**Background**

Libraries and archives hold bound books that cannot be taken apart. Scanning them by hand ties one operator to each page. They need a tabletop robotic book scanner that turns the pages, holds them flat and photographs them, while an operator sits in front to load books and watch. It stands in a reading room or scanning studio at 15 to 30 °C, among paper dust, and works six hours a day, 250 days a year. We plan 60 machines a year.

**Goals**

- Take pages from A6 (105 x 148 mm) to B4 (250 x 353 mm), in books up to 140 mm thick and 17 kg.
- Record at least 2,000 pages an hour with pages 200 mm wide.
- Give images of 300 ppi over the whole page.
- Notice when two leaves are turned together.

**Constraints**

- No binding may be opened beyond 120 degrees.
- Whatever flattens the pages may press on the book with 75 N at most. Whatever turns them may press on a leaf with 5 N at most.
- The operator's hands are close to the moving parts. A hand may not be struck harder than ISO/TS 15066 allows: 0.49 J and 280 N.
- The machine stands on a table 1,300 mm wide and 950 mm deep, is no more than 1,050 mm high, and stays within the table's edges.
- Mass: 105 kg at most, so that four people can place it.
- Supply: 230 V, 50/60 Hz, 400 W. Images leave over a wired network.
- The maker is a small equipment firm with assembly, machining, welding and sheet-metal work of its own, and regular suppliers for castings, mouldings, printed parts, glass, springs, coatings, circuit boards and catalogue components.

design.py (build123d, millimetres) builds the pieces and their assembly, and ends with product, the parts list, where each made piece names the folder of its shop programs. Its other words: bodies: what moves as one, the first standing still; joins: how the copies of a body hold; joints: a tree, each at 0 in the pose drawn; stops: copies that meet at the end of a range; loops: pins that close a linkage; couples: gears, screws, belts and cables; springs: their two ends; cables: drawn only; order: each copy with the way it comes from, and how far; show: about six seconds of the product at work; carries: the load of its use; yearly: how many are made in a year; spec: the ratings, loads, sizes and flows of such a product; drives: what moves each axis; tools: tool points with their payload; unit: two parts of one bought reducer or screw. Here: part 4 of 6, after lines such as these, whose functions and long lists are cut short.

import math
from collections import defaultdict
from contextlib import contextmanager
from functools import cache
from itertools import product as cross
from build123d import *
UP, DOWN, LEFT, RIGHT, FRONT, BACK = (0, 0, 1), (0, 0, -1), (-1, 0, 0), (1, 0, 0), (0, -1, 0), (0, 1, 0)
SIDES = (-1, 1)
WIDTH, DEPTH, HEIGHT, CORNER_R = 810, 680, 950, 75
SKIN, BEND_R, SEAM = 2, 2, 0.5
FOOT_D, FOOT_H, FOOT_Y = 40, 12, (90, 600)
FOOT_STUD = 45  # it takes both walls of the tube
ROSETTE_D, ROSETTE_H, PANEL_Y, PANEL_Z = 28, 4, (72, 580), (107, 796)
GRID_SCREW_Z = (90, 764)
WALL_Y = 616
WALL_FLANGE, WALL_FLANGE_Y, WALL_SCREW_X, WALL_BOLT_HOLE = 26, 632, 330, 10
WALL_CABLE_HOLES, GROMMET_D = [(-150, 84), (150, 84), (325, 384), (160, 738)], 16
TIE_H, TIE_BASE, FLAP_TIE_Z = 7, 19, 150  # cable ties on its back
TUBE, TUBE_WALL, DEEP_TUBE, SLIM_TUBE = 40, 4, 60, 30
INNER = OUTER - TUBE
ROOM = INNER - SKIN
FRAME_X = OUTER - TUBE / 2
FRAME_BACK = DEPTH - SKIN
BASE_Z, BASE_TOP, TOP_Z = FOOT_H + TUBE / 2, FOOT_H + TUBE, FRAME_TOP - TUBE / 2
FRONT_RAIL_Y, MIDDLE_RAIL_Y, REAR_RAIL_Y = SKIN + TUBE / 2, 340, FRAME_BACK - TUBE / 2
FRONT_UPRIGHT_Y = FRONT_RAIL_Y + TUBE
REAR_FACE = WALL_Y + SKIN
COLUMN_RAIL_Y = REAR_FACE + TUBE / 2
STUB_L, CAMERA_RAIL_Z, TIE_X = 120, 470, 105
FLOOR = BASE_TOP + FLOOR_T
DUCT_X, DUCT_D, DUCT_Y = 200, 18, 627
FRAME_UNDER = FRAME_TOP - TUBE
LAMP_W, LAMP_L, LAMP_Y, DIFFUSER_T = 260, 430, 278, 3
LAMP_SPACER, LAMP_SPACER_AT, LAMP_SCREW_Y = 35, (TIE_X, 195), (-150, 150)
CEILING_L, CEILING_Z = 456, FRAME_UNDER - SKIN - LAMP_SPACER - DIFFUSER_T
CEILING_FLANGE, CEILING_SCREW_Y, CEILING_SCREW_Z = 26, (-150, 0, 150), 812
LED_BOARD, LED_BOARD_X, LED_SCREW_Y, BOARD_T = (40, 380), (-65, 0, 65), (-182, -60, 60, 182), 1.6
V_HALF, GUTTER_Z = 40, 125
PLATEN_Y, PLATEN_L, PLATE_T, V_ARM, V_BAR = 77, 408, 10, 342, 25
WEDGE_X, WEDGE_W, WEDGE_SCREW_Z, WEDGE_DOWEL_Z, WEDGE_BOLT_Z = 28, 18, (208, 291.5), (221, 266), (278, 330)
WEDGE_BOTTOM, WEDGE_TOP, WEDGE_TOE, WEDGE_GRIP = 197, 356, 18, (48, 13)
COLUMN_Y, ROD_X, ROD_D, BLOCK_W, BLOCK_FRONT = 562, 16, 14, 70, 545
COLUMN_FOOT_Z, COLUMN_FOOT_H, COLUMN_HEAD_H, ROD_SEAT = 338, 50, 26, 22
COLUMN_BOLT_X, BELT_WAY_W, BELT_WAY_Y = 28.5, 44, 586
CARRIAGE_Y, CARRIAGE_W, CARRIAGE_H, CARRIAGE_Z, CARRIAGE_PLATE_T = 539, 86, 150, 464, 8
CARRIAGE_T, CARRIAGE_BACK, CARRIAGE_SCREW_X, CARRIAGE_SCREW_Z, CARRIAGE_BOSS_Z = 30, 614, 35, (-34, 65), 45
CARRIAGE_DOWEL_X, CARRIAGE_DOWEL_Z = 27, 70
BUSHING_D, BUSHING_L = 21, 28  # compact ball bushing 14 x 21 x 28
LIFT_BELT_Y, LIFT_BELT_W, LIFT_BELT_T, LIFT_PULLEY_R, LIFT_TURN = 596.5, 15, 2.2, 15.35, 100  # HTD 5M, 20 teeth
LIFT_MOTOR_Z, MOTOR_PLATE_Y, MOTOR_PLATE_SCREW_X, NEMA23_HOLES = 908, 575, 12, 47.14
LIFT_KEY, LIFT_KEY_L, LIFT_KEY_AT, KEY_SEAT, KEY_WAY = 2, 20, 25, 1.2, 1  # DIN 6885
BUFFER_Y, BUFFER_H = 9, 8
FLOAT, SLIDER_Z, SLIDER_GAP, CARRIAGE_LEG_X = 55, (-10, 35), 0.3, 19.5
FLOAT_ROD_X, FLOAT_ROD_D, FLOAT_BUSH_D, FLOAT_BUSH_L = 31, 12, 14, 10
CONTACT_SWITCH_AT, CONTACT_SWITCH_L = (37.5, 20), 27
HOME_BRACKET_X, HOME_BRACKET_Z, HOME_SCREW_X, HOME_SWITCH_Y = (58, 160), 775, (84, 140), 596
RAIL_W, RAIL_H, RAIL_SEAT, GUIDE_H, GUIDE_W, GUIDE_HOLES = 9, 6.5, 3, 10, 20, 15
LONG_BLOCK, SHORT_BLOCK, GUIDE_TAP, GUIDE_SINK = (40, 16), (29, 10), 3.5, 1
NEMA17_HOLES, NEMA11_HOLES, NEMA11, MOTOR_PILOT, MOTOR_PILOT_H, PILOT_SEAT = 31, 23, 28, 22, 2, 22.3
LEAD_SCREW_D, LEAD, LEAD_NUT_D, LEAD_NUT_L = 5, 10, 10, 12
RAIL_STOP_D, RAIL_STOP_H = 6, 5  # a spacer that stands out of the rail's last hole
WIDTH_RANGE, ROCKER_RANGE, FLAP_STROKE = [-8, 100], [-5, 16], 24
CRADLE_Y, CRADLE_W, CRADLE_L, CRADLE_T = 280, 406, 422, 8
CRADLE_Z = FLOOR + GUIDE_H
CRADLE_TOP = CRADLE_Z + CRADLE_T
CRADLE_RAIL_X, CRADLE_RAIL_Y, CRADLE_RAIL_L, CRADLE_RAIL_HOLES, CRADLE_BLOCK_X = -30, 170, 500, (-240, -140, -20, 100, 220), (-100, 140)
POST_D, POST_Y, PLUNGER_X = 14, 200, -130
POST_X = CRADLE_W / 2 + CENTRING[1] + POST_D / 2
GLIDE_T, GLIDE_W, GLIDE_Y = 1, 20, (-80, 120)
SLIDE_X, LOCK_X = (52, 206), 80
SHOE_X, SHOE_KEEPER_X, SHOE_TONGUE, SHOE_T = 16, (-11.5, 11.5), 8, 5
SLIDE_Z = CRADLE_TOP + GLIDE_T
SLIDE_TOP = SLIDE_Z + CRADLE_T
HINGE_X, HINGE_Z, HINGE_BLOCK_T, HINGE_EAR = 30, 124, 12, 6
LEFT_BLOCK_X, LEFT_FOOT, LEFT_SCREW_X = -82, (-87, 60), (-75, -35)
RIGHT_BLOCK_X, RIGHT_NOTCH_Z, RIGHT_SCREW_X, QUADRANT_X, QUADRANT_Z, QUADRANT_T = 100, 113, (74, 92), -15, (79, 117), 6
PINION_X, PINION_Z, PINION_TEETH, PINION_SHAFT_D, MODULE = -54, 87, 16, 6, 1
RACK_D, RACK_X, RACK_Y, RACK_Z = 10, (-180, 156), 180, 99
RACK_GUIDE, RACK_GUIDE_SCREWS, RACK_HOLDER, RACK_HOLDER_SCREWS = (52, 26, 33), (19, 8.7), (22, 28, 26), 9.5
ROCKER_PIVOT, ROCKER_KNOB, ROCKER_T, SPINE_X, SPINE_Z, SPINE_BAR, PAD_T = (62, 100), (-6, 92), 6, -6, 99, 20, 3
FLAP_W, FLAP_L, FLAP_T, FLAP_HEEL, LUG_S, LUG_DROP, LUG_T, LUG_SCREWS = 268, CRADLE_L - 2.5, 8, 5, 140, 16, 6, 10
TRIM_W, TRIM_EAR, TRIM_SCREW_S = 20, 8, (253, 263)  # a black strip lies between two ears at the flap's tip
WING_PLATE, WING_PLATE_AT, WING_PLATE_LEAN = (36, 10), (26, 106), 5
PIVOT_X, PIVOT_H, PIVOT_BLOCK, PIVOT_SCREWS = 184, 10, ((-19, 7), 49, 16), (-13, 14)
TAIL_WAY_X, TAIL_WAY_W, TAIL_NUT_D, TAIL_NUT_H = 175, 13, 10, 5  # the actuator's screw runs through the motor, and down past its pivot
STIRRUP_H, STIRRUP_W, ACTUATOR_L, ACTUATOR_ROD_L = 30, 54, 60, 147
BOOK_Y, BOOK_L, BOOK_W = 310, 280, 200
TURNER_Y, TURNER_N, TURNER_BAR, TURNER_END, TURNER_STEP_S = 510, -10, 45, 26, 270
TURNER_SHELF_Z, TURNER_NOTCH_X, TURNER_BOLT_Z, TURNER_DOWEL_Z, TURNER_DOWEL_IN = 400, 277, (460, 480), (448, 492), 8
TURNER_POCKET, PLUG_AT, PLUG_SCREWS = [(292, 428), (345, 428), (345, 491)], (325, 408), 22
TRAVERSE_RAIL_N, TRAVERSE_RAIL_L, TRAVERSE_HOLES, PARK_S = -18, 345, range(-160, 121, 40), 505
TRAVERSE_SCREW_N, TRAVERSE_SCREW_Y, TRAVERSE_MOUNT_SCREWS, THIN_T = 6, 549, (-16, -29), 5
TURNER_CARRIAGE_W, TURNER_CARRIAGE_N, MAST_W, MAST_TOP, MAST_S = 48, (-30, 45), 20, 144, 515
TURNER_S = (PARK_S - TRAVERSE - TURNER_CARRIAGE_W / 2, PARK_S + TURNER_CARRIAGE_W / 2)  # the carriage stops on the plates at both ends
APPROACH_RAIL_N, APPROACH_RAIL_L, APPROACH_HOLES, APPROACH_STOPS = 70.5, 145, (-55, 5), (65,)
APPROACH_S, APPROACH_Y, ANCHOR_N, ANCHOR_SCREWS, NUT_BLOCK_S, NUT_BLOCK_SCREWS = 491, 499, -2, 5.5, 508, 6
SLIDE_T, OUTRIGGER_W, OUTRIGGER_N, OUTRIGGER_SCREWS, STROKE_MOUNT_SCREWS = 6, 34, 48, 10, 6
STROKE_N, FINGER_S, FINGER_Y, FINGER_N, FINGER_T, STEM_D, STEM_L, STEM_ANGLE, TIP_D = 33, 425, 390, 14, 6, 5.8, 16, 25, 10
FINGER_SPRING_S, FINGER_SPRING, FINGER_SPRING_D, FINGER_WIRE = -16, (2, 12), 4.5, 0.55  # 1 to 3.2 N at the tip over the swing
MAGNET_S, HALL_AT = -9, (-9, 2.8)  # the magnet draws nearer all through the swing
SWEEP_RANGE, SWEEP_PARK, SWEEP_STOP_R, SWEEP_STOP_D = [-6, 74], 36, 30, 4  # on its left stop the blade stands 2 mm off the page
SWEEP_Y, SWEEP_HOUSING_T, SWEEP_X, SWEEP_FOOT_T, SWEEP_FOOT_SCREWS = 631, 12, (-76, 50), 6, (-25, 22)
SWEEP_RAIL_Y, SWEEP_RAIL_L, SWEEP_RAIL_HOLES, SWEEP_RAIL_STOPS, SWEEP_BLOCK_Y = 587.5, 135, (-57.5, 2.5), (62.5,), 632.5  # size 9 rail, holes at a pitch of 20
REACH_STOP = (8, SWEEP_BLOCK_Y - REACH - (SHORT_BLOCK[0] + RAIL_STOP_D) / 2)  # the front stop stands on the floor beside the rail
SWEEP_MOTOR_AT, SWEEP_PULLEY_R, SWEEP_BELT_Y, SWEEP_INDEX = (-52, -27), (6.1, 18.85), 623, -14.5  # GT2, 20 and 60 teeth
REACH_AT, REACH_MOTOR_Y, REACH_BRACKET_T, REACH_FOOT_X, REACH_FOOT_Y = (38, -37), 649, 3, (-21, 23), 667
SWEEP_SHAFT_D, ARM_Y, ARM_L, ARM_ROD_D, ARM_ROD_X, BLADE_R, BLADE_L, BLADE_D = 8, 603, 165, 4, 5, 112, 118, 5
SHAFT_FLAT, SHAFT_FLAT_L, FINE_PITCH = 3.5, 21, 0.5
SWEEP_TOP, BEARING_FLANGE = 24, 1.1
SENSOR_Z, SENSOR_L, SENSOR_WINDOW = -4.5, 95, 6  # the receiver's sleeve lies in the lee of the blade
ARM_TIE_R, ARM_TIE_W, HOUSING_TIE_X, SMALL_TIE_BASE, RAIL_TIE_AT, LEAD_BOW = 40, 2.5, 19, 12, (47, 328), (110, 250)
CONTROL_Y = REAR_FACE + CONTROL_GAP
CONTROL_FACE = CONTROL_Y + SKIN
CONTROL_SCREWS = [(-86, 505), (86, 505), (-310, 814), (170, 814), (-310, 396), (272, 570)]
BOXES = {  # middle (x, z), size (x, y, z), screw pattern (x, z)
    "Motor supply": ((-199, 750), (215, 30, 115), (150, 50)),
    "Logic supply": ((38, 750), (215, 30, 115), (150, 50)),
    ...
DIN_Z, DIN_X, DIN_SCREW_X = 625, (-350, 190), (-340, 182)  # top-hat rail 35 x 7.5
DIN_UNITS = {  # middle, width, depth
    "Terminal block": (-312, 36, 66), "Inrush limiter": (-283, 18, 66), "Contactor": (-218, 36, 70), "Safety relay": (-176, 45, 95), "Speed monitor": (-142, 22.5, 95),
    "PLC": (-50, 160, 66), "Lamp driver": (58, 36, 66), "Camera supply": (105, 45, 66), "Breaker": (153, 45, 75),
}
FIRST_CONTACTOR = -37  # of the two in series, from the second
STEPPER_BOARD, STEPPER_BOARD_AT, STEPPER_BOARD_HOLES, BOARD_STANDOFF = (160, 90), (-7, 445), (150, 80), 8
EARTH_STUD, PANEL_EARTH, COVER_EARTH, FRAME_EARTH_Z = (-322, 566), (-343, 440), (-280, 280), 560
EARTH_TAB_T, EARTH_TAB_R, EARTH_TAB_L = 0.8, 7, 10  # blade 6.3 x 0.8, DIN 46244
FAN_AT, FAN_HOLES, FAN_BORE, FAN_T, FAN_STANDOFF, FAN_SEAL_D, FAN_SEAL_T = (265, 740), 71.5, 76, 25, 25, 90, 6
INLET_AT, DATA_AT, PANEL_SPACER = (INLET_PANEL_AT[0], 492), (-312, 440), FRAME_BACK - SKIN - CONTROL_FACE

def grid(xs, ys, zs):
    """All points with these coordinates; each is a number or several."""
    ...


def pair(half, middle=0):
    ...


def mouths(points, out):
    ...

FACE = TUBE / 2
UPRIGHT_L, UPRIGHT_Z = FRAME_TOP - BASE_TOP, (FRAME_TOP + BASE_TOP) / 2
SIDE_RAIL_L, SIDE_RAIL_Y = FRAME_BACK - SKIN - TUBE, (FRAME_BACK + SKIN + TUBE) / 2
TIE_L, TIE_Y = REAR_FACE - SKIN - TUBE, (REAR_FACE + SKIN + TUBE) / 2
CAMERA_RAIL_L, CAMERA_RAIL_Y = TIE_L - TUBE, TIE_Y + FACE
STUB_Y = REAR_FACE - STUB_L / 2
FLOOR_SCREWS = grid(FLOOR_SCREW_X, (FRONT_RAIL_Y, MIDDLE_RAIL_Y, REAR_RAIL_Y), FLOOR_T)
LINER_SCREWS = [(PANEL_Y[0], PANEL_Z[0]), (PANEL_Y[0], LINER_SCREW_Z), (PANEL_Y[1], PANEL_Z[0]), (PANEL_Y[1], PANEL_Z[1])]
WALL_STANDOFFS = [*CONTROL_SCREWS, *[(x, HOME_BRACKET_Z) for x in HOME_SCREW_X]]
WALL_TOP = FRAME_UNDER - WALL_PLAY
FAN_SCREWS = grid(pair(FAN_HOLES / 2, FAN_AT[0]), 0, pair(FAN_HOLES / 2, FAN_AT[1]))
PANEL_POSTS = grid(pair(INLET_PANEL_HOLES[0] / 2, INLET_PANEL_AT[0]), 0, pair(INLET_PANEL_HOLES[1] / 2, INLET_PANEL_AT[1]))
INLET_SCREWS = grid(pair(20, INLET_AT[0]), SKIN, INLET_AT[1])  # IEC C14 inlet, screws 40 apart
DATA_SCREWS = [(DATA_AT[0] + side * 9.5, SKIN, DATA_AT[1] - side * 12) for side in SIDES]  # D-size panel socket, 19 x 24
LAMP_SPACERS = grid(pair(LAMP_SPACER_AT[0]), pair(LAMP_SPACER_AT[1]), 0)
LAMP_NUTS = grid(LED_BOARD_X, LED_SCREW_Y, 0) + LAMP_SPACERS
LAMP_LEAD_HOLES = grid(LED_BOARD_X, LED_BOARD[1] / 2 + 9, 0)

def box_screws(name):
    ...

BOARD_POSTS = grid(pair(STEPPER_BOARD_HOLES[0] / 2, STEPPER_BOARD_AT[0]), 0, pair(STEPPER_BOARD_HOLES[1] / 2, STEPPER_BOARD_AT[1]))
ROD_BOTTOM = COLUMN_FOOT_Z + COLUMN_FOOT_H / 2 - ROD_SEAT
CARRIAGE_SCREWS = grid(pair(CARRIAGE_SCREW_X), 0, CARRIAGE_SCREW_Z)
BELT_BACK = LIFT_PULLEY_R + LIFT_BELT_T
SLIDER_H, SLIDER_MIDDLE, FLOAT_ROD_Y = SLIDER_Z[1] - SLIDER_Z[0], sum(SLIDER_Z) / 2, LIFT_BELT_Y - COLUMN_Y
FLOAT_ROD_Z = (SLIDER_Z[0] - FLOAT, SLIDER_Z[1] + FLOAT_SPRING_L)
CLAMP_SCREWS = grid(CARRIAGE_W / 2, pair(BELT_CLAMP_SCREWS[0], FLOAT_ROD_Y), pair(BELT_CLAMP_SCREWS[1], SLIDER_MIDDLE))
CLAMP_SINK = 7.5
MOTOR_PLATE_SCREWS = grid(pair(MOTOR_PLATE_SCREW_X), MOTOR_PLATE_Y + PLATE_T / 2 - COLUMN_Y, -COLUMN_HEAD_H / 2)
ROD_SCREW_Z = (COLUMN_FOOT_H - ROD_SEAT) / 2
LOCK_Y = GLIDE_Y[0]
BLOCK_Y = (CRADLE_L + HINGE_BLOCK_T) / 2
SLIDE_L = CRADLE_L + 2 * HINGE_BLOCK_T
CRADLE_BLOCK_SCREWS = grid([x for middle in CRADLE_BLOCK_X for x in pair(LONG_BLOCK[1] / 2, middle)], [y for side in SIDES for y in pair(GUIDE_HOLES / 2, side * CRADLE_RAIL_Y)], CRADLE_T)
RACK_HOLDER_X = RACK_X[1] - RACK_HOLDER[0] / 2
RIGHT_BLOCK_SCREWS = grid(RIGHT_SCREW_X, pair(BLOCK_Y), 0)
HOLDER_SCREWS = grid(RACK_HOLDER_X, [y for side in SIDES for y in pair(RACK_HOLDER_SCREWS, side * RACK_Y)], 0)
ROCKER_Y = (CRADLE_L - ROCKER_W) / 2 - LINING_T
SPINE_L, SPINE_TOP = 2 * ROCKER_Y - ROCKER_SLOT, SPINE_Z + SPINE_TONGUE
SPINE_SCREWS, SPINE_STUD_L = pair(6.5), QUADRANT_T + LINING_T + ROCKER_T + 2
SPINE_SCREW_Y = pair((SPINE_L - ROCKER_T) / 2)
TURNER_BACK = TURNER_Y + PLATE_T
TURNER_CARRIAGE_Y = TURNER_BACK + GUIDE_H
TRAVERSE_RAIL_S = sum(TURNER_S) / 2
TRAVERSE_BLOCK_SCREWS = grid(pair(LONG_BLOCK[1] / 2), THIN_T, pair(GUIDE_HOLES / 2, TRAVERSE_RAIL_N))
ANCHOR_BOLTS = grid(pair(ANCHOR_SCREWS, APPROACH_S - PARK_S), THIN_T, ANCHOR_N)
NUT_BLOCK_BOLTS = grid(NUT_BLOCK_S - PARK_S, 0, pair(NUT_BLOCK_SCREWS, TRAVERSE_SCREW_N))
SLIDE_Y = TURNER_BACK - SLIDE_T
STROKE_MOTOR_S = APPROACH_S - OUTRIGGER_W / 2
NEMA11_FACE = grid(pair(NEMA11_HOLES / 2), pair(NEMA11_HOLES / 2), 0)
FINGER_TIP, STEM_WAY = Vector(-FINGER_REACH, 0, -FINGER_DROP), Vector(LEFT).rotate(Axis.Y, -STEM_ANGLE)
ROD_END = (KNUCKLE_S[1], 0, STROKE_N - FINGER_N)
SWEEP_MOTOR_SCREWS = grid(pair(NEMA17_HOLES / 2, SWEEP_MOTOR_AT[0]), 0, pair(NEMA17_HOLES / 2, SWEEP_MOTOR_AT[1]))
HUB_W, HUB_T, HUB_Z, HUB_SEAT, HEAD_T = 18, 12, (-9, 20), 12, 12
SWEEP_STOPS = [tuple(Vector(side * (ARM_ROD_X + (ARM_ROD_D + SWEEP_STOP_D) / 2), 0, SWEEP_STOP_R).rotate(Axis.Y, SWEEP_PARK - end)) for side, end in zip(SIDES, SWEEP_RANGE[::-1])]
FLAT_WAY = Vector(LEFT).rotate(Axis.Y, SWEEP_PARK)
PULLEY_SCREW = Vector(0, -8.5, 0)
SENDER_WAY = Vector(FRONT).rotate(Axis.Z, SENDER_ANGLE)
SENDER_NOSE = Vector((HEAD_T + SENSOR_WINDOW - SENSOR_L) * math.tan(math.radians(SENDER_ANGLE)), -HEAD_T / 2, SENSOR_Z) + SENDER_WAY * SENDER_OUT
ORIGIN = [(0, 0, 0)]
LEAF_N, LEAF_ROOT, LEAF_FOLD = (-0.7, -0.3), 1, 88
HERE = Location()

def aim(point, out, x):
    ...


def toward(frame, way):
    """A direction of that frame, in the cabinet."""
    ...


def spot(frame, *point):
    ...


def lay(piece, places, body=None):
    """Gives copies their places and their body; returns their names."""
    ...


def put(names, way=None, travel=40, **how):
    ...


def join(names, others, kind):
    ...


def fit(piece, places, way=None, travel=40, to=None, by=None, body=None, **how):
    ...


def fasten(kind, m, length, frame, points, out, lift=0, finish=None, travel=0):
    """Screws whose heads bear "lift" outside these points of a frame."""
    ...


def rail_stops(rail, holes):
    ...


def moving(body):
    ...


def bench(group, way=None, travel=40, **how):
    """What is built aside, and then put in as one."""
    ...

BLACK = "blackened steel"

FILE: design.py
# Set screws, the screws on moving parts and the two stop posts go in with medium threadlocker.
# Rods, spigots and the tail nuts are glued with retaining compound, studs and domes with structural adhesive.

# Frame, TIG welded in a jig
with bench("frame"):
    front_rail = fit("Base front rail", Pos(0, FRONT_RAIL_Y, BASE_Z))
    side_rails = fit("Base side rail", [Pos(x, SIDE_RAIL_Y, BASE_Z) for x in pair(FRAME_X)], BACK, to=front_rail, by="weld")
    fit("Base middle rail", Pos(0, MIDDLE_RAIL_Y, BASE_Z), UP, 60, side_rails, "weld")
    fit("Base rear rail", Pos(0, REAR_RAIL_Y, BASE_Z), UP, 60, side_rails, "weld")
    for side, rail in zip(SIDES, side_rails):
        front = fit("Front upright", Pos(side * FRAME_X, FRONT_UPRIGHT_Y, UPRIGHT_Z), UP, to=rail, by="weld")
        rear = fit("Rear upright", Pos(side * FRAME_X, FRAME_BACK - DEEP_TUBE / 2, UPRIGHT_Z), UP, to=rail, by="weld")
        fit("Camera rail", Pos(side * (INNER + SLIM_TUBE / 2), CAMERA_RAIL_Y, CAMERA_RAIL_Z), (side, 0, 0), 60, front + rear, "weld")
        fit("Panel stub", [Pos(side * FRAME_X, STUB_Y, z) for z in PANEL_Z], FRONT, to=rear, by="weld")
    fit("Header rail", Pos(0, FRONT_RAIL_Y, TOP_Z), FRONT, 60, ["Front upright-1", "Front upright-2"], "weld")
    fit("Lower column rail", Pos(0, COLUMN_RAIL_Y, COLUMN_FOOT_Z), BACK, 80, ["Rear upright-1", "Rear upright-2"], "weld")
    fit("Upper column rail", Pos(0, COLUMN_RAIL_Y, TOP_Z), BACK, 80, ["Rear upright-1", "Rear upright-2"], "weld")
    fit("Roof tie", [Pos(x, TIE_Y, TOP_Z) for x in pair(TIE_X)], UP, 60, ["Header rail-1", "Upper column rail-1"], "weld")
    fit("Levelling foot", [Pos(point) for point in grid(pair(FRAME_X), FOOT_Y, FOOT_H)], DOWN, FOOT_STUD + 10)

# Floor and rear wall
fit("Rail sleeve", mouths(grid((-DUCT_X, 0, DUCT_X), FRONT_RAIL_Y + FACE, BASE_Z), FRONT), BACK, 60, front_rail, "glue")
fit("Rail sleeve", mouths(grid(pair(DUCT_X), MIDDLE_RAIL_Y + FACE, BASE_Z), FRONT), BACK, 60, "Base middle rail-1", "glue")
floor = fit("Floor", Pos(0, 0, BASE_TOP), BACK, DEPTH + 20)
fit("Floor sleeve", mouths(grid(pair(DUCT_X), DUCT_Y, FLOOR), DOWN), UP, 20, floor, "glue")
fasten("Countersunk", 4, 10, Pos(0, 0, BASE_TOP), FLOOR_SCREWS, UP, finish=BLACK)
WALL = Pos(0, WALL_Y, 0)
with bench("rear wall", FRONT, DEPTH + 100):
    wall = fit("Rear wall", WALL)
    fit("Wall standoff", mouths([(x, WALL_Y, z) for x, z in WALL_STANDOFFS], BACK), FRONT, 20, wall, "press")
    fit("Cable tie", [aim((x, REAR_FACE, FLAP_TIE_Z), BACK, UP) for x, _ in WALL_CABLE_HOLES[:2]], BACK, 20, wall, "glue")
    fit("Grommet", mouths([(x, WALL_Y, z) for x, z in WALL_CABLE_HOLES], BACK), FRONT, 20, wall, "snap")
fasten("Button", 4, 8, WALL, grid(pair(WALL_SCREW_X), 0, COLUMN_FOOT_Z), FRONT, finish=BLACK)
fasten("Cap", 4, 6, HERE, grid(pair(WALL_SCREW_X), WALL_FLANGE_Y, FLOOR + SKIN), UP)
fit("Wall shim", [Pos(x, WALL_FLANGE_Y, WALL_TOP) for x in pair(WALL_SCREW_X)], BACK, 60)
fasten("Cap", 4, 10, HERE, grid(pair(WALL_SCREW_X), WALL_FLANGE_Y, WALL_TOP - SKIN), DOWN)
fit("Cable tie", [aim((x, REAR_FACE + TUBE, RAIL_TIE_AT[1]), BACK, UP) for x in pair(RAIL_TIE_AT[0])], BACK, 30, "Lower column rail-1", "glue")

# Lift column
COLUMN_FOOT, COLUMN_HEAD, CARRIAGE = (Pos(0, COLUMN_Y, z) for z in (COLUMN_FOOT_Z, TOP_Z, CARRIAGE_Z))
FLOAT_ROD = CARRIAGE * Pos(FLOAT_ROD_X, FLOAT_ROD_Y, 0)
CONTACT_SWITCH = CARRIAGE * Pos(*CONTACT_SWITCH_AT, SLIDER_Z[1] + 0.5)
LIFT_MOTOR = aim((0, MOTOR_PLATE_Y, LIFT_MOTOR_Z), BACK, RIGHT)
with bench("column", path=[[0, -60, 0], [0, 0, 700]]):
    fit("Column foot", COLUMN_FOOT)
    fit("Lower buffer", [COLUMN_FOOT * Pos(x, BUFFER_Y, COLUMN_FOOT_H / 2) for x in pair(COLUMN_BOLT_X)], UP, 15)
    put(lay("Idler hub", Pos(0, LIFT_BELT_Y, COLUMN_FOOT_Z)) + lay("Idler wheel", Pos(0, LIFT_BELT_Y, COLUMN_FOOT_Z), "lift idler"), BACK)
    fasten("Cap", 6, 30, HERE, [(0, 2 * LIFT_BELT_Y - BELT_WAY_Y, COLUMN_FOOT_Z)], BACK)
    fit("Lift rod", [Pos(x, COLUMN_Y, ROD_BOTTOM) for x in pair(ROD_X)], UP)
    for side in SIDES:
        fasten("Set", 5, 10, COLUMN_FOOT, [(side * (ROD_X + ROD_D / 2), 0, ROD_SCREW_Z)], (side, 0, 0), 10)
    with moving("platen"), bench("carriage", UP, 500):
        carriage = fit("Carriage", CARRIAGE)
        fit("Ball bushing", [CARRIAGE * Pos(x, 0, CARRIAGE_H / 2 - BUSHING_L) for x in pair(ROD_X)], UP, to=carriage, by="press")
        fit("Ball bushing", [CARRIAGE * Pos(x, 0, -CARRIAGE_H / 2) for x in pair(ROD_X)], DOWN, to=carriage, by="press")
        with moving("belt slider"), bench("belt slider", BACK, 50):
            slider = fit("Belt slider", CARRIAGE)
            for z, way in ((SLIDER_Z[0], DOWN), (SLIDER_Z[1] - FLOAT_BUSH_L, UP)):
                fit("Float bush", FLOAT_ROD * Pos(0, 0, z), way, 20, slider, "press")
        fit("Float rod", FLOAT_ROD * Pos(0, 0, FLOAT_ROD_Z[0]), UP, 150)
        fasten("Countersunk", 6, 20, FLOAT_ROD, [(0, 0, -CARRIAGE_H / 2)], DOWN)
        fit("Float spring", FLOAT_ROD * Pos(0, 0, SLIDER_Z[1]), UP, 50)
        fit("Spring seat", FLOAT_ROD * Pos(0, 0, FLOAT_ROD_Z[1]), UP, 20)
        fasten("Button", 6, 16, FLOAT_ROD, [(0, 0, FLOAT_ROD_Z[1])], UP, 1.6, travel=30)
        fit("Contact switch", CONTACT_SWITCH, UP, 50, carriage, "glue")
        fit("Carriage plate", Pos(0, CARRIAGE_Y, CARRIAGE_Z), FRONT)
        fit("Carriage dowel", mouths(grid(pair(CARRIAGE_DOWEL_X), CARRIAGE_Y, CARRIAGE_Z + CARRIAGE_DOWEL_Z), BACK), FRONT, 20, carriage, "press")
        fasten("Countersunk", 5, 16, Pos(0, CARRIAGE_Y, CARRIAGE_Z), CARRIAGE_SCREWS, FRONT)
        fasten("Button", 5, 16, Pos(0, CARRIAGE_Y, CARRIAGE_Z), [(0, 3, CARRIAGE_BOSS_Z)], FRONT)
        wedges = fit("Wedge", [Pos(x, PLATEN_Y + PLATEN_L, GUTTER_Z) for x in pair(WEDGE_X)], FRONT)
        for z, grip in zip(WEDGE_BOLT_Z, WEDGE_GRIP):
            fasten("Cap", 5, grip + CARRIAGE_PLATE_T - 1, HERE, grid(pair(WEDGE_X), CARRIAGE_Y - grip, GUTTER_Z + z), FRONT, finish=BLACK)
        for x, wedge in zip(pair(WEDGE_X), wedges):
            fit("Wedge dowel", mouths(grid(x, PLATEN_Y + PLATEN_L - 6, [GUTTER_Z + z for z in WEDGE_DOWEL_Z]), BACK), FRONT, 20, wedge, "press")
    with bench("lift drive", UP, 60):
        head = fit("Column head", COLUMN_HEAD)
        fit("Upper buffer", [COLUMN_HEAD * Pos(x, BUFFER_Y, -COLUMN_HEAD_H / 2) for x in pair(COLUMN_BOLT_X)], DOWN, 10, head, "glue")
        fit("Lift motor plate", Pos(0, MOTOR_PLATE_Y, LIFT_MOTOR_Z), UP)
        fasten("Countersunk", 4, 35, COLUMN_HEAD, MOTOR_PLATE_SCREWS, DOWN)
        put(lay("Lift motor", LIFT_MOTOR) + lay("Lift rotor", LIFT_MOTOR, "lift pulley"), FRONT, 60)
        fasten("Cap", 5, 16, LIFT_MOTOR, grid(pair(NEMA23_HOLES / 2), pair(NEMA23_HOLES / 2), PLATE_T), UP)
        with moving("lift pulley"):
            fit("Lift key", aim((0, MOTOR_PLATE_Y + LIFT_KEY_AT, LIFT_MOTOR_Z + 4 - KEY_SEAT), UP, BACK), UP, 10)
            fit("Lift pulley", Pos(0, LIFT_BELT_Y, LIFT_MOTOR_Z), BACK)
            fasten("Set", 4, 5, Pos(0, LIFT_BELT_Y, LIFT_MOTOR_Z), [(0, 13, 4 - KEY_SEAT + LIFT_KEY)], UP, 5)
    for side in SIDES:
        fasten("Set", 5, 10, COLUMN_HEAD, [(side * (ROD_X + ROD_D / 2), 0, 0)], (side, 0, 0), 10)
    fit("Lift belt", Pos(0, LIFT_BELT_Y, COLUMN_FOOT_Z) * Rot(0, -90, 0), in_place="wound")  # an endless belt, laid over both pulleys and tensioned in the motor's slots
    with moving("belt slider"):
        fit("Belt clamp", Pos(BELT_BACK, LIFT_BELT_Y, CARRIAGE_Z + SLIDER_MIDDLE), path=[[-5, 0, 0], [0, 50, 0]])
        fasten("Cap", 4, 25, CARRIAGE, CLAMP_SCREWS, RIGHT, -CLAMP_SINK)
fasten("Cap", 6, 20, HERE, grid(pair(COLUMN_BOLT_X), REAR_FACE + TUBE_WALL, (COLUMN_FOOT_Z, TOP_Z)), BACK, travel=80)
HOME_SWITCH = aim((CARRIAGE_W / 2 + 1, HOME_SWITCH_Y, HOME_BRACKET_Z), RIGHT, BACK)
with bench("lift home", FRONT, 120):
    fit("Home bracket", Pos(HOME_BRACKET_X[0], WALL_Y, HOME_BRACKET_Z))
    fit("Lift home switch", HOME_SWITCH, LEFT)
    fit("Switch nut", aim((HOME_BRACKET_X[0] - 3, HOME_SWITCH_Y, HOME_BRACKET_Z), RIGHT, BACK), LEFT, 30)
    fit("Switch nut", aim((HOME_BRACKET_X[0] + SKIN, HOME_SWITCH_Y, HOME_BRACKET_Z), RIGHT, BACK), RIGHT, 30)
fasten("Button", 4, 8, WALL, grid(HOME_SCREW_X, -SKIN, HOME_BRACKET_Z), FRONT)

# Controls
CONTROL, PANEL = Pos(0, CONTROL_Y, 0), Pos(0, FRAME_BACK - SKIN, 0)
STEPPER_BOARD_PLACE = Pos(STEPPER_BOARD_AT[0], CONTROL_Y + BOARD_STANDOFF, STEPPER_BOARD_AT[1]) * Rot(-90, 0, 0)


def earth_stud(point, way, sheet, tab=False):
    place, seat = aim(point, way, DOWN), SKIN + 0.6
    fit("Earth stud", place, -Vector(way), 20, sheet, "press")
    fit("Lock washer", place * Pos(0, 0, SKIN), way, 20)
    if tab:
        fit("Earth tab", place * Pos(0, 0, seat), way, 20)
    fit("Nut M5", place * Pos(0, 0, seat + tab * EARTH_TAB_T), way, 20)


with bench("controls", BACK, 80):
    plate = fit("Control plate", CONTROL)
    fit("Board standoff", [CONTROL * place for place in mouths(BOARD_POSTS, BACK)], FRONT, 20, plate, "press")
    fit("Fan standoff", [CONTROL * place for place in mouths(FAN_SCREWS, BACK)], FRONT, 35, plate, "press")
    fit("Clinch nut M4", mouths(grid(DIN_SCREW_X, CONTROL_Y, DIN_Z), FRONT), FRONT, 20, plate, "press")
    earth_stud((EARTH_STUD[0], CONTROL_Y, EARTH_STUD[1]), BACK, plate)
    fit("DIN rail", Pos(0, CONTROL_FACE, DIN_Z), BACK, 20)
    fasten("Button", 4, 6, HERE, grid(DIN_SCREW_X, CONTROL_FACE + 1, DIN_Z), BACK)
    for name, (x, _, _) in DIN_UNITS.items():
        fit(name, [Pos(x + dx, CONTROL_FACE, DIN_Z) for dx in ((FIRST_CONTACTOR, 0) if name == "Contactor" else (0,))], BACK, 30, "DIN rail-1", "snap")
    for name, ((x, z), _, _) in BOXES.items():
        fit(name, Pos(x, CONTROL_FACE, z), BACK, 60)
        fasten("Button", 4, 6, CONTROL, box_screws(name), FRONT)
    fit("Stepper board", STEPPER_BOARD_PLACE, BACK, 50)
    fasten("Button", 3, 6, CONTROL, BOARD_POSTS, BACK, BOARD_STANDOFF + BOARD_T)
    fit("Fan", aim((FAN_AT[0], CONTROL_Y + FAN_STANDOFF + FAN_T, FAN_AT[1]), FRONT, RIGHT), BACK)
    fasten("Button", 4, 35, CONTROL, FAN_SCREWS, BACK, FAN_STANDOFF + FAN_T, BLACK)
    fit("Panel spacer", [CONTROL * place * Pos(0, 0, SKIN) for place in mouths(PANEL_POSTS, BACK)], BACK, 60)
    fasten("Button", 4, 8, CONTROL, PANEL_POSTS, FRONT)
    with bench("inlet panel", BACK, 60):
        panel = fit("Inlet panel", PANEL)
        earth_stud((PANEL_EARTH[0], FRAME_BACK, PANEL_EARTH[1]), FRONT, panel)
        fit("Mains inlet", PANEL * Pos(INLET_AT[0], 0, INLET_AT[1]), FRONT, 20)
        fit("Data socket", PANEL * Pos(DATA_AT[0], 0, DATA_AT[1]), FRONT, 20)
        fasten("Button", 3, 10, PANEL, INLET_SCREWS + DATA_SCREWS, BACK)
        fit("Nut M3", [PANEL * place * Pos(0, 0, SKIN + 5) for place in mouths(INLET_SCREWS + DATA_SCREWS, FRONT)], FRONT, 40)
    fasten("Button", 4, 8, PANEL, PANEL_POSTS, BACK, SKIN, BLACK)
fasten("Button", 4, 8, HERE, [(x, CONTROL_FACE, z) for x, z in CONTROL_SCREWS], BACK)
FRAME_EARTH = [(-INNER, FRAME_BACK - DEEP_TUBE / 2, FRAME_EARTH_Z)]
fit("Earth washer", mouths(FRAME_EARTH, RIGHT), RIGHT, 20)
fasten("Button", 4, 8, HERE, FRAME_EARTH, RIGHT, 0.5)

# Cradle
CRADLE = Pos(0, CRADLE_Y, 0)
CRADLE_BASE, WIDTH_SLIDE = CRADLE * Pos(0, 0, CRADLE_Z), CRADLE * Pos(0, 0, SLIDE_Z)
PINION_AXIS = CRADLE * Pos(PINION_X, 0, PINION_Z)
ROCKER = CRADLE * Pos(ROCKER_PIVOT[0], 0, ROCKER_PIVOT[1])
FACING = {-1: Rot(0, 0, 180), 1: HERE}
PAGE = Rot(0, V_HALF - 90, 0)
FLAPS = {side: CRADLE * Pos(side * HINGE_X, 0, HINGE_Z) * FACING[side] * PAGE for side in SIDES}
PIVOT_BLOCKS = {side: CRADLE * FACING[side] * Pos(PIVOT_X, 0, z) for side, z in zip(SIDES, (CRADLE_TOP, SLIDE_TOP))}
CLEVIS = {side: Vector(spot(FLAPS[side], LUG_S, 0, -LUG_DROP)) for side in SIDES}

PIVOT = {side: Vector(spot(PIVOT_BLOCKS[side], 0, 0, PIVOT_H)) for side in SIDES}
ACTUATORS = {side: aim(PIVOT[side], CLEVIS[side] - PIVOT[side], Vector(BACK).cross(CLEVIS[side] - PIVOT[side])) for side in SIDES}
HAND, FLAP_COPY = {-1: "left", 1: "right"}, {-1: 1, 1: 2}


def hinge_bush(side, end, hinge_block):
    fit("Flap bush", CRADLE * mouths([(side * HINGE_X, end * CRADLE_L / 2, HINGE_Z)], (0, end, 0))[0], (0, -end, 0), 20, hinge_block, "press")


for y in pair(CRADLE_RAIL_Y, CRADLE_Y):
    put(lay("Cradle rail", Pos(CRADLE_RAIL_X, y, FLOOR)) + lay("Cradle block", [Pos(x, y, FLOOR) for x in CRADLE_BLOCK_X], "cradle"), UP, 20)
    fasten("Cap", 3, 8, Pos(CRADLE_RAIL_X, y, FLOOR), grid(CRADLE_RAIL_HOLES, 0, RAIL_SEAT), UP)
fit("Stop post", [Pos(x, POST_Y, FLOOR) for x in pair(POST_X)], UP, 20)
with moving("cradle"):
    with bench("cradle base", path=[[0, 0, 20], [0, -600, 0]]):
        fit("Cradle base", CRADLE_BASE)
        for end in SIDES:
            hinge_block = fit("Left hinge block", CRADLE * Pos(0, end * BLOCK_Y, 0), (0, end, 0), 20)
            fasten("Button", 4, 20, CRADLE, grid(LEFT_SCREW_X, end * SLIDE_L / 2, CRADLE_Z + CRADLE_T / 2), (0, end, 0), finish=BLACK)
            hinge_bush(-1, end, hinge_block)
            fit("Shaft bush", PINION_AXIS * mouths([(0, end * CRADLE_L / 2, 0)], (0, end, 0))[0], (0, end, 0), 20, hinge_block, "press")
        fit("Rack guide", [CRADLE * Pos(PINION_X, y, CRADLE_TOP) for y in pair(RACK_Y)], UP)
        fasten("Cap", 3, 40, CRADLE, grid(pair(RACK_GUIDE_SCREWS[0], PINION_X), [y for side in SIDES for y in pair(RACK_GUIDE_SCREWS[1], side * RACK_Y)], CRADLE_TOP + RACK_GUIDE[2]), UP, finish=BLACK)
    fasten("Countersunk", 3, 10, CRADLE_BASE, CRADLE_BLOCK_SCREWS, UP, -GUIDE_SINK)
    fit("Drag plunger", CRADLE * Pos(PLUNGER_X, 0, FLOOR), UP, 30)
with moving("width slide"):
    with bench("right half", path=[[0, 0, 60], [0, -600, 0]]):
        slide = fit("Width slide", WIDTH_SLIDE)
        fit("Glide strip", [CRADLE * Pos(0, y, CRADLE_TOP) for y in GLIDE_Y], DOWN, 10, slide, "glue")
        fit("Rack holder", [CRADLE * Pos(RACK_HOLDER_X, y, SLIDE_TOP) for y in pair(RACK_Y)], UP)
        right_blocks = [fit(name, CRADLE * Pos(0, end * BLOCK_Y, 0), UP) for end, name in zip(SIDES, ("Right front block", "Right rear block"))]
        fasten("Countersunk", 4, 20, WIDTH_SLIDE, RIGHT_BLOCK_SCREWS + HOLDER_SCREWS, DOWN)
        wing = CRADLE * aim((WING_PLATE_AT[0], -CRADLE_L / 2 - QUADRANT_T, WING_PLATE_AT[1]), FRONT, RIGHT) * Rot(0, 0, WING_PLATE_LEAN)
        fit("Wing plate", wing, FRONT, 20)
        fasten("Button", 3, 6, wing, [(0, 0, SKIN)], UP)
    fit("Clamp shoe", CRADLE * Pos(LOCK_X, LOCK_Y, CRADLE_Z), path=[[0, 0, -4], [0, 20, 0], [170, 0, 0]])
    fasten("Countersunk", 4, 20, CRADLE, grid([LOCK_X + x for x in SHOE_KEEPER_X], LOCK_Y, SLIDE_TOP), UP)  # keepers, locked 0.1 slack so that only the lever clamps; drawn seated
    fit("Width lever", CRADLE * Pos(LOCK_X, LOCK_Y, SLIDE_TOP), UP, 30, body="width lever")
    fit("Rack", [CRADLE * Pos(PINION_X, y, RACK_Z) for y in pair(RACK_Y)], RIGHT, 360)
    fasten("Set", 4, 6, CRADLE, grid(RACK_HOLDER_X, pair(RACK_Y), RACK_Z + RACK_D / 2), UP, 6)
with moving("width knob"):
    pinions = {end: PINION_AXIS * Pos(0, end * RACK_Y, 0) * FACING[-end] for end in SIDES}
    for end in SIDES:
        fit("Pinion", pinions[end], (0, -end, 0))
    fit("Set collar", PINION_AXIS * Pos(0, 0.2 - CRADLE_L / 2, 0), UP, 70)
    fit("Pinion shaft", PINION_AXIS * mouths([(0, SLIDE_L / 2, 0)], FRONT)[0], FRONT, 480)
    fit("Width knob", PINION_AXIS * aim((0, -SLIDE_L / 2 - 0.2, 0), FRONT, RIGHT), FRONT, 30)
    fasten("Set", 3, 4, PINION_AXIS, grid(0, (*pair(RACK_Y - 17), 4.2 - CRADLE_L / 2, -SLIDE_L / 2 - 4.2), PINION_SHAFT_D / 2), UP, 4)
with moving("spine rocker"), bench("spine support", UP, 70):
    fit("Spine bar", CRADLE * Pos(SPINE_X, 0, SPINE_Z))
    fit("Spine pad", CRADLE * Pos(SPINE_X, 0, SPINE_TOP), UP, 10, "Spine bar-1", "glue")
    rockers = fit("Spine rocker", [ROCKER * Pos(0, y, 0) for y in pair(ROCKER_Y)], DOWN, 40)
    fasten("Button", 3, 10, CRADLE, grid([SPINE_X + x for x in SPINE_SCREWS], SPINE_SCREW_Y, SPINE_TOP), UP, finish=BLACK)
    fit("Friction washer", CRADLE * mouths([(ROCKER_KNOB[0], -CRADLE_L / 2, ROCKER_KNOB[1])], BACK)[0], FRONT, 10, rockers[0], "glue")
for end, hinge_block in zip(SIDES, right_blocks):
    fit("Rocker pin", ROCKER * mouths([(0, end * SLIDE_L / 2, 0)], (0, -end, 0))[0], (0, end, 0), 25, hinge_block, "press", "width slide")
    with moving("width slide"):
        hinge_bush(1, end, hinge_block)
SPINE_KNOB = CRADLE * mouths([(ROCKER_KNOB[0], -CRADLE_L / 2 - QUADRANT_T, ROCKER_KNOB[1])], FRONT)[0]
fit("Spine knob", SPINE_KNOB, FRONT, 30, body="spine knob")
for side, carrier in zip(SIDES, ("cradle", "width slide")):
    hand, actuator, flap = HAND[side], ACTUATORS[side], FLAPS[side]
    with moving(carrier):
        pivot_block = fit("Pivot block", PIVOT_BLOCKS[side], UP)
        fasten("Cap", 4, 20, PIVOT_BLOCKS[side], grid(PIVOT_SCREWS[0], pair(PIVOT_SCREWS[1]), PIVOT_BLOCK[2] - 4), UP, finish=BLACK)
    with moving(f"{hand} actuator"), bench(f"{hand} actuator", UP, 60):
        fit("Stirrup", actuator)
        put(lay("Flap motor", actuator * aim((0, 0, STIRRUP_H), DOWN, BACK))
            + lay("Flap rod", actuator * Pos(0, 0, (CLEVIS[side] - PIVOT[side]).length), f"{hand} rod"), toward(actuator, UP), 20)
        fasten("Button", 3, 6, actuator, grid(pair(NEMA17_HOLES / 2), pair(NEMA17_HOLES / 2), STIRRUP_H - SKIN), DOWN)
        fit("Tail nut", actuator * Pos(0, 0, STIRRUP_H - MOTOR_PILOT_H - FLAP_STROKE - TAIL_NUT_H), toward(actuator, DOWN), 30, f"Flap rod-{FLAP_COPY[side]}", "glue", f"{hand} rod")  # the flap finds home where it meets the motor's pilot
    for end in SIDES:
        fit("Stirrup pin", actuator * mouths([(0, end * (STIRRUP_W / 2 + 1), 0)], (0, -end, 0))[0], (0, end, 0), 20, pivot_block, "press", carrier)
    with moving(f"{hand} flap"):
        with bench(f"{hand} flap", toward(flap, UP), 30):
            leaf = fit("Flap", flap)
            lug = fit("Flap lug", flap * Pos(LUG_S, 0, -LUG_DROP), toward(flap, DOWN), 20)
            fasten("Countersunk", 3, 16, flap, grid(pair(LUG_SCREWS, LUG_S), 0, FLAP_T / 2), UP)
            fit("Flap trim", flap, toward(flap, RIGHT), 30)
            for end in SIDES:
                fasten("Countersunk", 3, 16, flap, grid(TRIM_SCREW_S, end * FLAP_L / 2, 0), (0, end, 0))
            fit("Flap pad", flap * Pos(0, 0, FLAP_T / 2), toward(flap, UP), 10, leaf, "glue")
        for end in SIDES:
            fit("Flap pin", CRADLE * mouths([(side * HINGE_X, end * SLIDE_L / 2, HINGE_Z)], (0, -end, 0))[0], (0, end, 0), 35, leaf, "press")
        fit("Clevis pin", mouths([tuple(CLEVIS[side] + Vector(0, -6, 0))], BACK), FRONT, 20, lug, "press")

# Leaf sweep
SWEEP = Pos(0, SWEEP_Y, GUTTER_Z)
SWEEP_RAIL = Pos(0, SWEEP_RAIL_Y, FLOOR) * Rot(0, 0, 90)
SWEEP_FOOT = Pos(0, SWEEP_BLOCK_Y, FLOOR + GUIDE_H)
SWEEP_MOTOR = SWEEP * aim((SWEEP_MOTOR_AT[0], SWEEP_HOUSING_T, SWEEP_MOTOR_AT[1]), FRONT, RIGHT)
SWEEP_PULLEY = Pos(0, SWEEP_BELT_Y, GUTTER_Z)
ARM = Pos(0, ARM_Y, GUTTER_Z) * Rot(0, SWEEP_PARK, 0)
ARM_HEAD = ARM * Pos(0, 0, BLADE_R)
SENDER = ARM_HEAD * mouths([SENDER_NOSE], -SENDER_WAY)[0]
HOUSING_TIES = {side: SWEEP * aim((side * HOUSING_TIE_X, SWEEP_HOUSING_T, SWEEP_TOP - TIE_BASE / 2), BACK, UP) for side in SIDES}
TOP_TIE = SWEEP * aim((0, SWEEP_HOUSING_T / 2, SWEEP_TOP), UP, BACK)
REACH_FACE = Pos(REACH_AT[0], REACH_MOTOR_Y, GUTTER_Z + REACH_AT[1])
REACH_MOTOR = REACH_FACE * aim((0, 0, 0), FRONT, UP)


def sweep_bearing(y, way):
    """Its flange lies on that face of the housing."""
    place = SWEEP * mouths([(0, y, 0)], -Vector(way))[0]
    outer, inner = lay("Sweep bearing outer", place), lay("Sweep bearing inner", place * Pos(0, 0, -BEARING_FLANGE), "sweep arm")
    put(outer + inner, way, 50)
    join(outer, "Sweep housing-1", "press")
    join(["Sweep shaft-1"], inner, "press")


with moving("sweep carriage"), bench("sweep", BACK, 220):
    housing = fit("Sweep housing", SWEEP)
    with bench("sweep shaft", BACK, 60):  # the rear bearing's inner ring lies on a hollow anvil; then a sleeve on its flange presses it into the housing
        sweep_bearing(SWEEP_HOUSING_T, BACK)
        fit("Sweep shaft", SWEEP * aim((0, SWEEP_HOUSING_T + BEARING_FLANGE, 0), FRONT, FLAT_WAY), BACK, 60, body="sweep arm")
    sweep_bearing(0, FRONT)  # a sleeve presses both rings at once, while the shaft's head and the housing lie on a stepped anvil
    with bench("sweep foot", DOWN, 30):
        put(lay("Reach rail", SWEEP_RAIL, "cabinet") + lay("Reach block", Pos(0, SWEEP_BLOCK_Y, FLOOR) * Rot(0, 0, 90)))
        fit("Sweep foot", SWEEP_FOOT, UP, 20)
        fasten("Countersunk", 3, 8, SWEEP_FOOT, grid(pair(GUIDE_HOLES / 2), pair(SHORT_BLOCK[1] / 2), SWEEP_FOOT_T), UP, -GUIDE_SINK)
    fasten("Countersunk", 4, 16, HERE, grid(SWEEP_FOOT_SCREWS, SWEEP_Y + SWEEP_HOUSING_T / 2, FLOOR + GUIDE_H), DOWN)
    put(lay("Sweep motor", SWEEP_MOTOR) + lay("Sweep rotor", SWEEP_MOTOR, "sweep pulley"), BACK)
    fasten("Cap", 3, 16, SWEEP, SWEEP_MOTOR_SCREWS, FRONT, finish=BLACK)
    fit("Small sweep pulley", SWEEP_PULLEY * Pos(SWEEP_MOTOR_AT[0], 0, SWEEP_MOTOR_AT[1]), FRONT, 20, "Sweep rotor-1", "glue", "sweep pulley")
    with moving("sweep arm"):
        fit("Large sweep pulley", SWEEP_PULLEY, FRONT, 50)
        fasten("Set", 4, 4, SWEEP_PULLEY, [PULLEY_SCREW + FLAT_WAY * SHAFT_FLAT], FLAT_WAY, 4)
    fit("Sweep belt", SWEEP_PULLEY * Rot(0, -math.degrees(math.atan2(SWEEP_MOTOR_AT[1], SWEEP_MOTOR_AT[0])), 0), in_place="wound")  # endless, goes on with the large pulley
    fit("Sweep stop", [SWEEP * place * Pos(0, 0, -SWEEP_HOUSING_T) for place in mouths(SWEEP_STOPS, FRONT)], FRONT, 50, housing, "press")
    fit("Cable tie", list(HOUSING_TIES.values()), BACK, 20, housing, "glue")
    fit("Small cable tie", TOP_TIE, UP, 20, housing, "glue")
    with moving("sweep arm"):
        with bench("arm", FRONT, 30):
            hub = fit("Arm hub", ARM)
            arm_rods = fit("Arm rod", [ARM * Pos(x, 0, HUB_Z[1] - HUB_SEAT) for x in pair(ARM_ROD_X)], toward(ARM, UP), 20, hub, "glue")
            head = fit("Arm head", ARM_HEAD, toward(ARM, UP), 70)
            fasten("Set", 3, 4, ARM_HEAD, [(ARM_ROD_X, ARM_ROD_D / 2, 4)], BACK, 4)
            fit("Blade", ARM_HEAD * mouths([(0, HEAD_T / 2, 0)], FRONT)[0], FRONT, 20, head, "glue")
            fit("Leaf sensor", ARM_HEAD * mouths([(0, HEAD_T / 2, SENSOR_Z)], FRONT)[0], FRONT, 20, head, "glue")
            fit("Leaf sender", SENDER, toward(SENDER, UP), 20, head, "glue")
        fasten("Set", 4, 5, ARM, [(-SHAFT_FLAT, 0, 0)], LEFT, 5)
fasten("Cap", 3, 8, SWEEP_RAIL, grid(SWEEP_RAIL_HOLES, 0, RAIL_SEAT), UP)
fit("Rail stop", Pos(*REACH_STOP, FLOOR), UP, 20)
fasten("Button", 3, 10, HERE, [(*REACH_STOP, FLOOR + RAIL_STOP_H)], UP)
rail_stops(SWEEP_RAIL, SWEEP_RAIL_STOPS)
with bench("reach drive", BACK, 170):
    fit("Reach bracket", REACH_FACE)
    put(lay("Reach motor", REACH_MOTOR) + lay("Reach screw", REACH_MOTOR, "reach screw")
        + lay("Reach nut", SWEEP * mouths([(REACH_AT[0], 0, REACH_AT[1])], BACK)[0], "sweep carriage"), BACK, 160)
    fasten("Button", 2.5, 6, REACH_MOTOR, NEMA11_FACE, UP, REACH_BRACKET_T)
fasten("Cap", 4, 8, HERE, grid([REACH_AT[0] + x for x in REACH_FOOT_X], REACH_FOOT_Y, FLOOR + REACH_BRACKET_T), UP)
with moving("sweep carriage"):
    fit("Sweep home switch", SWEEP * mouths([(0, -2.5, SWEEP_INDEX)], BACK)[0], BACK, 60)
    fit("Fine nut", SWEEP * mouths([(0, SWEEP_HOUSING_T, SWEEP_INDEX)], BACK)[0], BACK, 40)
    fasten("Set", 3, 6, SWEEP, [(REACH_AT[0] + LEAD_NUT_D / 2, SWEEP_HOUSING_T / 2, REACH_AT[1])], RIGHT, 6, travel=60)
fit("Arm tie", ARM * Pos(0, 0, ARM_TIE_R), to=arm_rods, by="tie", body="sweep arm", in_place="tied")

# Light grid, liners and lamp
fit("Light grid", [Pos(x, SKIN + TUBE, sum(GRID_SCREW_Z) / 2) for x in pair(FRAME_X)], FRONT, 60)
fasten("Cap", 4, 25, HERE, grid(pair(FRAME_X), SKIN + TUBE - 20, GRID_SCREW_Z), FRONT)
for side, name in zip(SIDES, ("Left liner", "Right liner")):
    with bench(f"{HAND[side]} liner", path=[[-4 * side, 0, 0], [0, -DEPTH - 100, 0]]):
        inner_wall = fit(name, Pos(side * ROOM, 0, 0))
        fit("Clinch nut M4", mouths(grid(side * INNER, [LAMP_Y + y for y in CEILING_SCREW_Y], CEILING_SCREW_Z), (side, 0, 0)), (side, 0, 0), 20, inner_wall, "press")
    fasten("Button", 4, 8, HERE, [(side * ROOM, y, z) for y, z in LINER_SCREWS], (-side, 0, 0), finish=BLACK)
    half = Pos(0, LAMP_Y, CEILING_Z) * FACING[side] * Pos(ROOM, 0, 0)
    fit("Ceiling", half, path=[[0, 0, -20], [0, -600, 0]])
    fasten("Button", 4, 8, half, grid(-SKIN, CEILING_SCREW_Y, CEILING_SCREW_Z - CEILING_Z), LEFT)
LAMP = Pos(0, LAMP_Y, FRAME_UNDER)
with bench("lamp", path=[[0, 0, -20], [0, -600, 0]]):
    tray = fit("Lamp tray", LAMP)
    fit("Clinch nut M3", [LAMP * place for place in mouths(LAMP_NUTS, UP)], UP, 20, tray, "press")
    fit("Lamp grommet", [LAMP * place for place in mouths(LAMP_LEAD_HOLES, DOWN)], UP, 20, tray, "snap")
    fit("LED board", [LAMP * Pos(x, 0, -SKIN) * Rot(0, 180, 0) for x in LED_BOARD_X], DOWN, 60)
    fasten("Button", 3, 6, LAMP, grid(LED_BOARD_X, LED_SCREW_Y, -SKIN - BOARD_T), DOWN)
    fit("Lamp spacer", [LAMP * place * Pos(0, 0, SKIN) for place in mouths(LAMP_SPACERS, DOWN)], DOWN, 60)
fasten("Button", 4, 8, LAMP, grid(pair(TIE_X), LAMP_SCREW_Y, -SKIN), DOWN, finish=BLACK, travel=60)
fit("Diffuser", LAMP * Pos(0, 0, -SKIN - LAMP_SPACER), DOWN, 20)
fasten("Button", 3, 8, LAMP, LAMP_SPACERS, DOWN, SKIN + LAMP_SPACER + DIFFUSER_T)

# Page turner
TURNER = Pos(0, 0, GUTTER_Z) * PAGE
UP_PAGE, OFF_PAGE, DOWN_PAGE, ONTO_PAGE = (toward(TURNER, way) for way in (RIGHT, UP, LEFT, DOWN))
TRAVERSE_RAIL = TURNER * aim((TRAVERSE_RAIL_S, TURNER_BACK, TRAVERSE_RAIL_N), BACK, RIGHT)
TRAVERSE_MOUNT = TURNER * Pos(TURNER_S[1], TRAVERSE_SCREW_Y, TRAVERSE_SCREW_N)
TRAVERSE_END = TURNER * Pos(TURNER_S[0], TRAVERSE_SCREW_Y, TRAVERSE_SCREW_N)
TRAVERSE_MOTOR = TRAVERSE_MOUNT * aim((THIN_T, 0, 0), LEFT, UP)
TURNER_CARRIAGE = TURNER * Pos(PARK_S, TURNER_CARRIAGE_Y, 0)
NUT_BLOCK = TURNER * Pos(NUT_BLOCK_S, TRAVERSE_SCREW_Y, TRAVERSE_SCREW_N)
ANCHOR = TURNER * Pos(APPROACH_S, APPROACH_Y, ANCHOR_N)
APPROACH_RAIL = TURNER * aim((MAST_S, TURNER_CARRIAGE_Y, APPROACH_RAIL_N), FRONT, UP)
APPROACH_SLIDE = TURNER * Pos(MAST_S, SLIDE_Y, STROKE_N)
OUTRIGGER = TURNER * Pos(APPROACH_S, APPROACH_Y, OUTRIGGER_N)
APPROACH_MOTOR = OUTRIGGER * aim((0, 0, SLIDE_T), DOWN, RIGHT)
STROKE_MOUNT = TURNER * Pos(STROKE_MOTOR_S, FINGER_Y, STROKE_N)
STROKE_MOTOR = STROKE_MOUNT * aim((0, 0, 0), LEFT, BACK)
FINGER = TURNER * Pos(FINGER_S, FINGER_Y, FINGER_N)
HALL_SENSOR = FINGER * mouths([(HALL_AT[0], FINGER_T / 2 + 0.6, HALL_AT[1])], BACK)[0]
TURNER_SOCKET = Pos(PLUG_AT[0], TURNER_Y, PLUG_AT[1])
with bench("turner", path=[[-45, 0, 0], [0, 0, 60], [0, -700, 0]]):
    plate = fit("Turner plate", TURNER * Pos(0, TURNER_Y, 0))
    fit("Turner dowel", mouths(grid(INNER - TURNER_DOWEL_IN, TURNER_Y + PLATE_T / 2, TURNER_DOWEL_Z), RIGHT), RIGHT, 20, plate, "press")
    put(lay("Traverse rail", TRAVERSE_RAIL) + lay("Traverse block", TRAVERSE_RAIL * Pos(PARK_S - TRAVERSE_RAIL_S, 0, 0), "turner carriage"), BACK, 20)
    fasten("Cap", 3, 12, TRAVERSE_RAIL, grid(TRAVERSE_HOLES, 0, RAIL_SEAT), UP)
    with moving("turner carriage"):
        with bench("turner carriage", BACK, 60):
            fit("Turner carriage", TURNER_CARRIAGE)
            fit("Nut block", NUT_BLOCK, BACK)
            fasten("Countersunk", 3, 10, TURNER_CARRIAGE, NUT_BLOCK_BOLTS, FRONT)
            fit("Screw anchor", ANCHOR, FRONT)
            fasten("Cap", 3, 12, TURNER_CARRIAGE, ANCHOR_BOLTS, BACK)
            put(lay("Approach rail", APPROACH_RAIL) + lay("Approach block", APPROACH_RAIL * Pos(STROKE_N - APPROACH_RAIL_N, 0, 0), "approach slide"), FRONT, 20)
            fasten("Cap", 3, 8, APPROACH_RAIL, grid(APPROACH_HOLES, 0, RAIL_SEAT), UP)
            rail_stops(APPROACH_RAIL, APPROACH_STOPS)
        fasten("Cap", 3, 8, TURNER_CARRIAGE, TRAVERSE_BLOCK_SCREWS, BACK)
    with bench("traverse drive", UP_PAGE, 390):  # the mount and the end plate are each tightened with the carriage run up to it, so that the nut centres the screw
        fit("Traverse mount", TRAVERSE_MOUNT)
        put(lay("Traverse motor", TRAVERSE_MOTOR) + lay("Traverse screw", TRAVERSE_MOTOR, "traverse screw")
            + lay("Traverse nut", NUT_BLOCK * mouths([(-LEAD_NUT_L / 2, 0, 0)], RIGHT)[0], "turner carriage"), UP_PAGE, 390)
        fasten("Button", 2.5, 8, TRAVERSE_MOTOR, NEMA11_FACE, UP, THIN_T)
    fasten("Cap", 3, 12, TURNER, grid(TURNER_S[1] + THIN_T, TURNER_Y + PLATE_T / 2, TRAVERSE_MOUNT_SCREWS), RIGHT)
    with bench("traverse end", DOWN_PAGE, 20):
        end_plate = fit("Traverse end", TRAVERSE_END)
        fit("Screw bush", TRAVERSE_END * mouths(ORIGIN, LEFT)[0], UP_PAGE, 10, end_plate, "press")
    fasten("Cap", 3, 12, TURNER, grid(TURNER_S[0] - THIN_T, TURNER_Y + PLATE_T / 2, TRAVERSE_MOUNT_SCREWS), LEFT)
    with moving("turner carriage"):
        fasten("Set", 3, 5, NUT_BLOCK, [(0, LEAD_NUT_D / 2, 0)], BACK, 5)
    with moving("approach slide"):
        fit("Approach slide", APPROACH_SLIDE, FRONT, 50)
        fasten("Cap", 3, 6, APPROACH_SLIDE, grid(pair(GUIDE_HOLES / 2), SLIDE_T / 2, pair(SHORT_BLOCK[1] / 2)), FRONT)
        with bench("finger head", OFF_PAGE, 110):
            fit("Outrigger", OUTRIGGER)
            put(lay("Approach motor", APPROACH_MOTOR) + lay("Approach screw", ANCHOR * Pos(0, 0, -5), "turner carriage"), OFF_PAGE, 80)
            fasten("Cap", 2.5, 10, APPROACH_MOTOR, NEMA11_FACE, UP, SLIDE_T)
            fit("Stroke mount", STROKE_MOUNT, DOWN_PAGE, 20)
            fasten("Cap", 3, 12, STROKE_MOUNT, grid(-THIN_T, pair(STROKE_MOUNT_SCREWS), OUTRIGGER_N + SLIDE_T / 2 - STROKE_N), LEFT)
            put(lay("Stroke motor", STROKE_MOTOR) + lay("Stroke rod", FINGER * mouths([ROD_END], LEFT)[0], "knuckle"), UP_PAGE, 90)
            fasten("Cap", 2.5, 8, STROKE_MOTOR, NEMA11_FACE, UP, THIN_T)
            fit("Nut M4", FINGER * mouths([ROD_END], RIGHT)[0], DOWN_PAGE, 20, body="knuckle")  # locks the knuckle upright
            with moving("knuckle"), bench("finger", DOWN_PAGE, 20):
                knuckle = fit("Knuckle", FINGER)
                with moving("finger"), bench("finger lever", ONTO_PAGE, 20):
                    lever = fit("Finger", FINGER)
                    fit("Magnet", FINGER * mouths([(MAGNET_S, FINGER_T / 2 - 2, 0)], BACK)[0], BACK, 10, lever, "glue")
                    fit("Finger tip", FINGER * mouths([FINGER_TIP], -STEM_WAY)[0], toward(FINGER, STEM_WAY), 20, lever, "press")
                fit("Finger pin", FINGER * mouths([(0, -7, 0)], BACK)[0], FRONT, 20, knuckle, "press")
                fit("Finger spring", FINGER * Pos(FINGER_SPRING_S, 0, FINGER_SPRING[0]), OFF_PAGE, 30)
                fasten("Set", 6, 12, FINGER, [(FINGER_SPRING_S, 0, FINGER_SPRING[1])], UP, 12)  # sets the finger's first force
                fit("Hall sensor", HALL_SENSOR, BACK, 15, knuckle, "glue")
        fasten("Cap", 3, 12, OUTRIGGER, grid(pair(OUTRIGGER_SCREWS), SLIDE_Y + SLIDE_T / 2 - APPROACH_Y, SLIDE_T), UP)
    with moving("turner carriage"):
        fasten("Set", 3, 4, ANCHOR, [(0, -LEAD_SCREW_D / 2, 0)], FRONT, 4)
    put(lay("Turner socket", TURNER_SOCKET) + lay("Turner plug", TURNER_SOCKET), FRONT, 30)
    fasten("Cap", 3, 25, TURNER_SOCKET, grid(pair(PLUG_SCREWS), -15, 0), FRONT)
fasten("Cap", 5, 14, HERE, grid(INNER + TUBE_WALL, TURNER_Y + PLATE_T / 2, TURNER_BOLT_Z), RIGHT, travel=60)

# The book that it works on
BOOK, BOOK_WAY = Pos(0, BOOK_Y, GUTTER_Z) * PAGE, toward(Rot(-9, 0, 0), FRONT)
FOLDS = [LEAF_ROOT + k * LEAF_FOLD for k in range(3)]
panels = [lay(piece, BOOK * Pos(s, 0, 0), piece.lower())[0] for piece, s in zip(("Leaf", "Leaf middle", "Leaf edge"), FOLDS)]
put(lay("Book", BOOK, "book") + panels, BOOK_WAY, 500)


# Platen: the panes slide into the grooves, their mitre is glued, and the V frame shuts them in
PLATEN = Pos(0, PLATEN_Y, GUTTER_Z)
PLATEN_CARRIER = PLATEN * Pos(0, PLATEN_L - PLATE_T, 0)
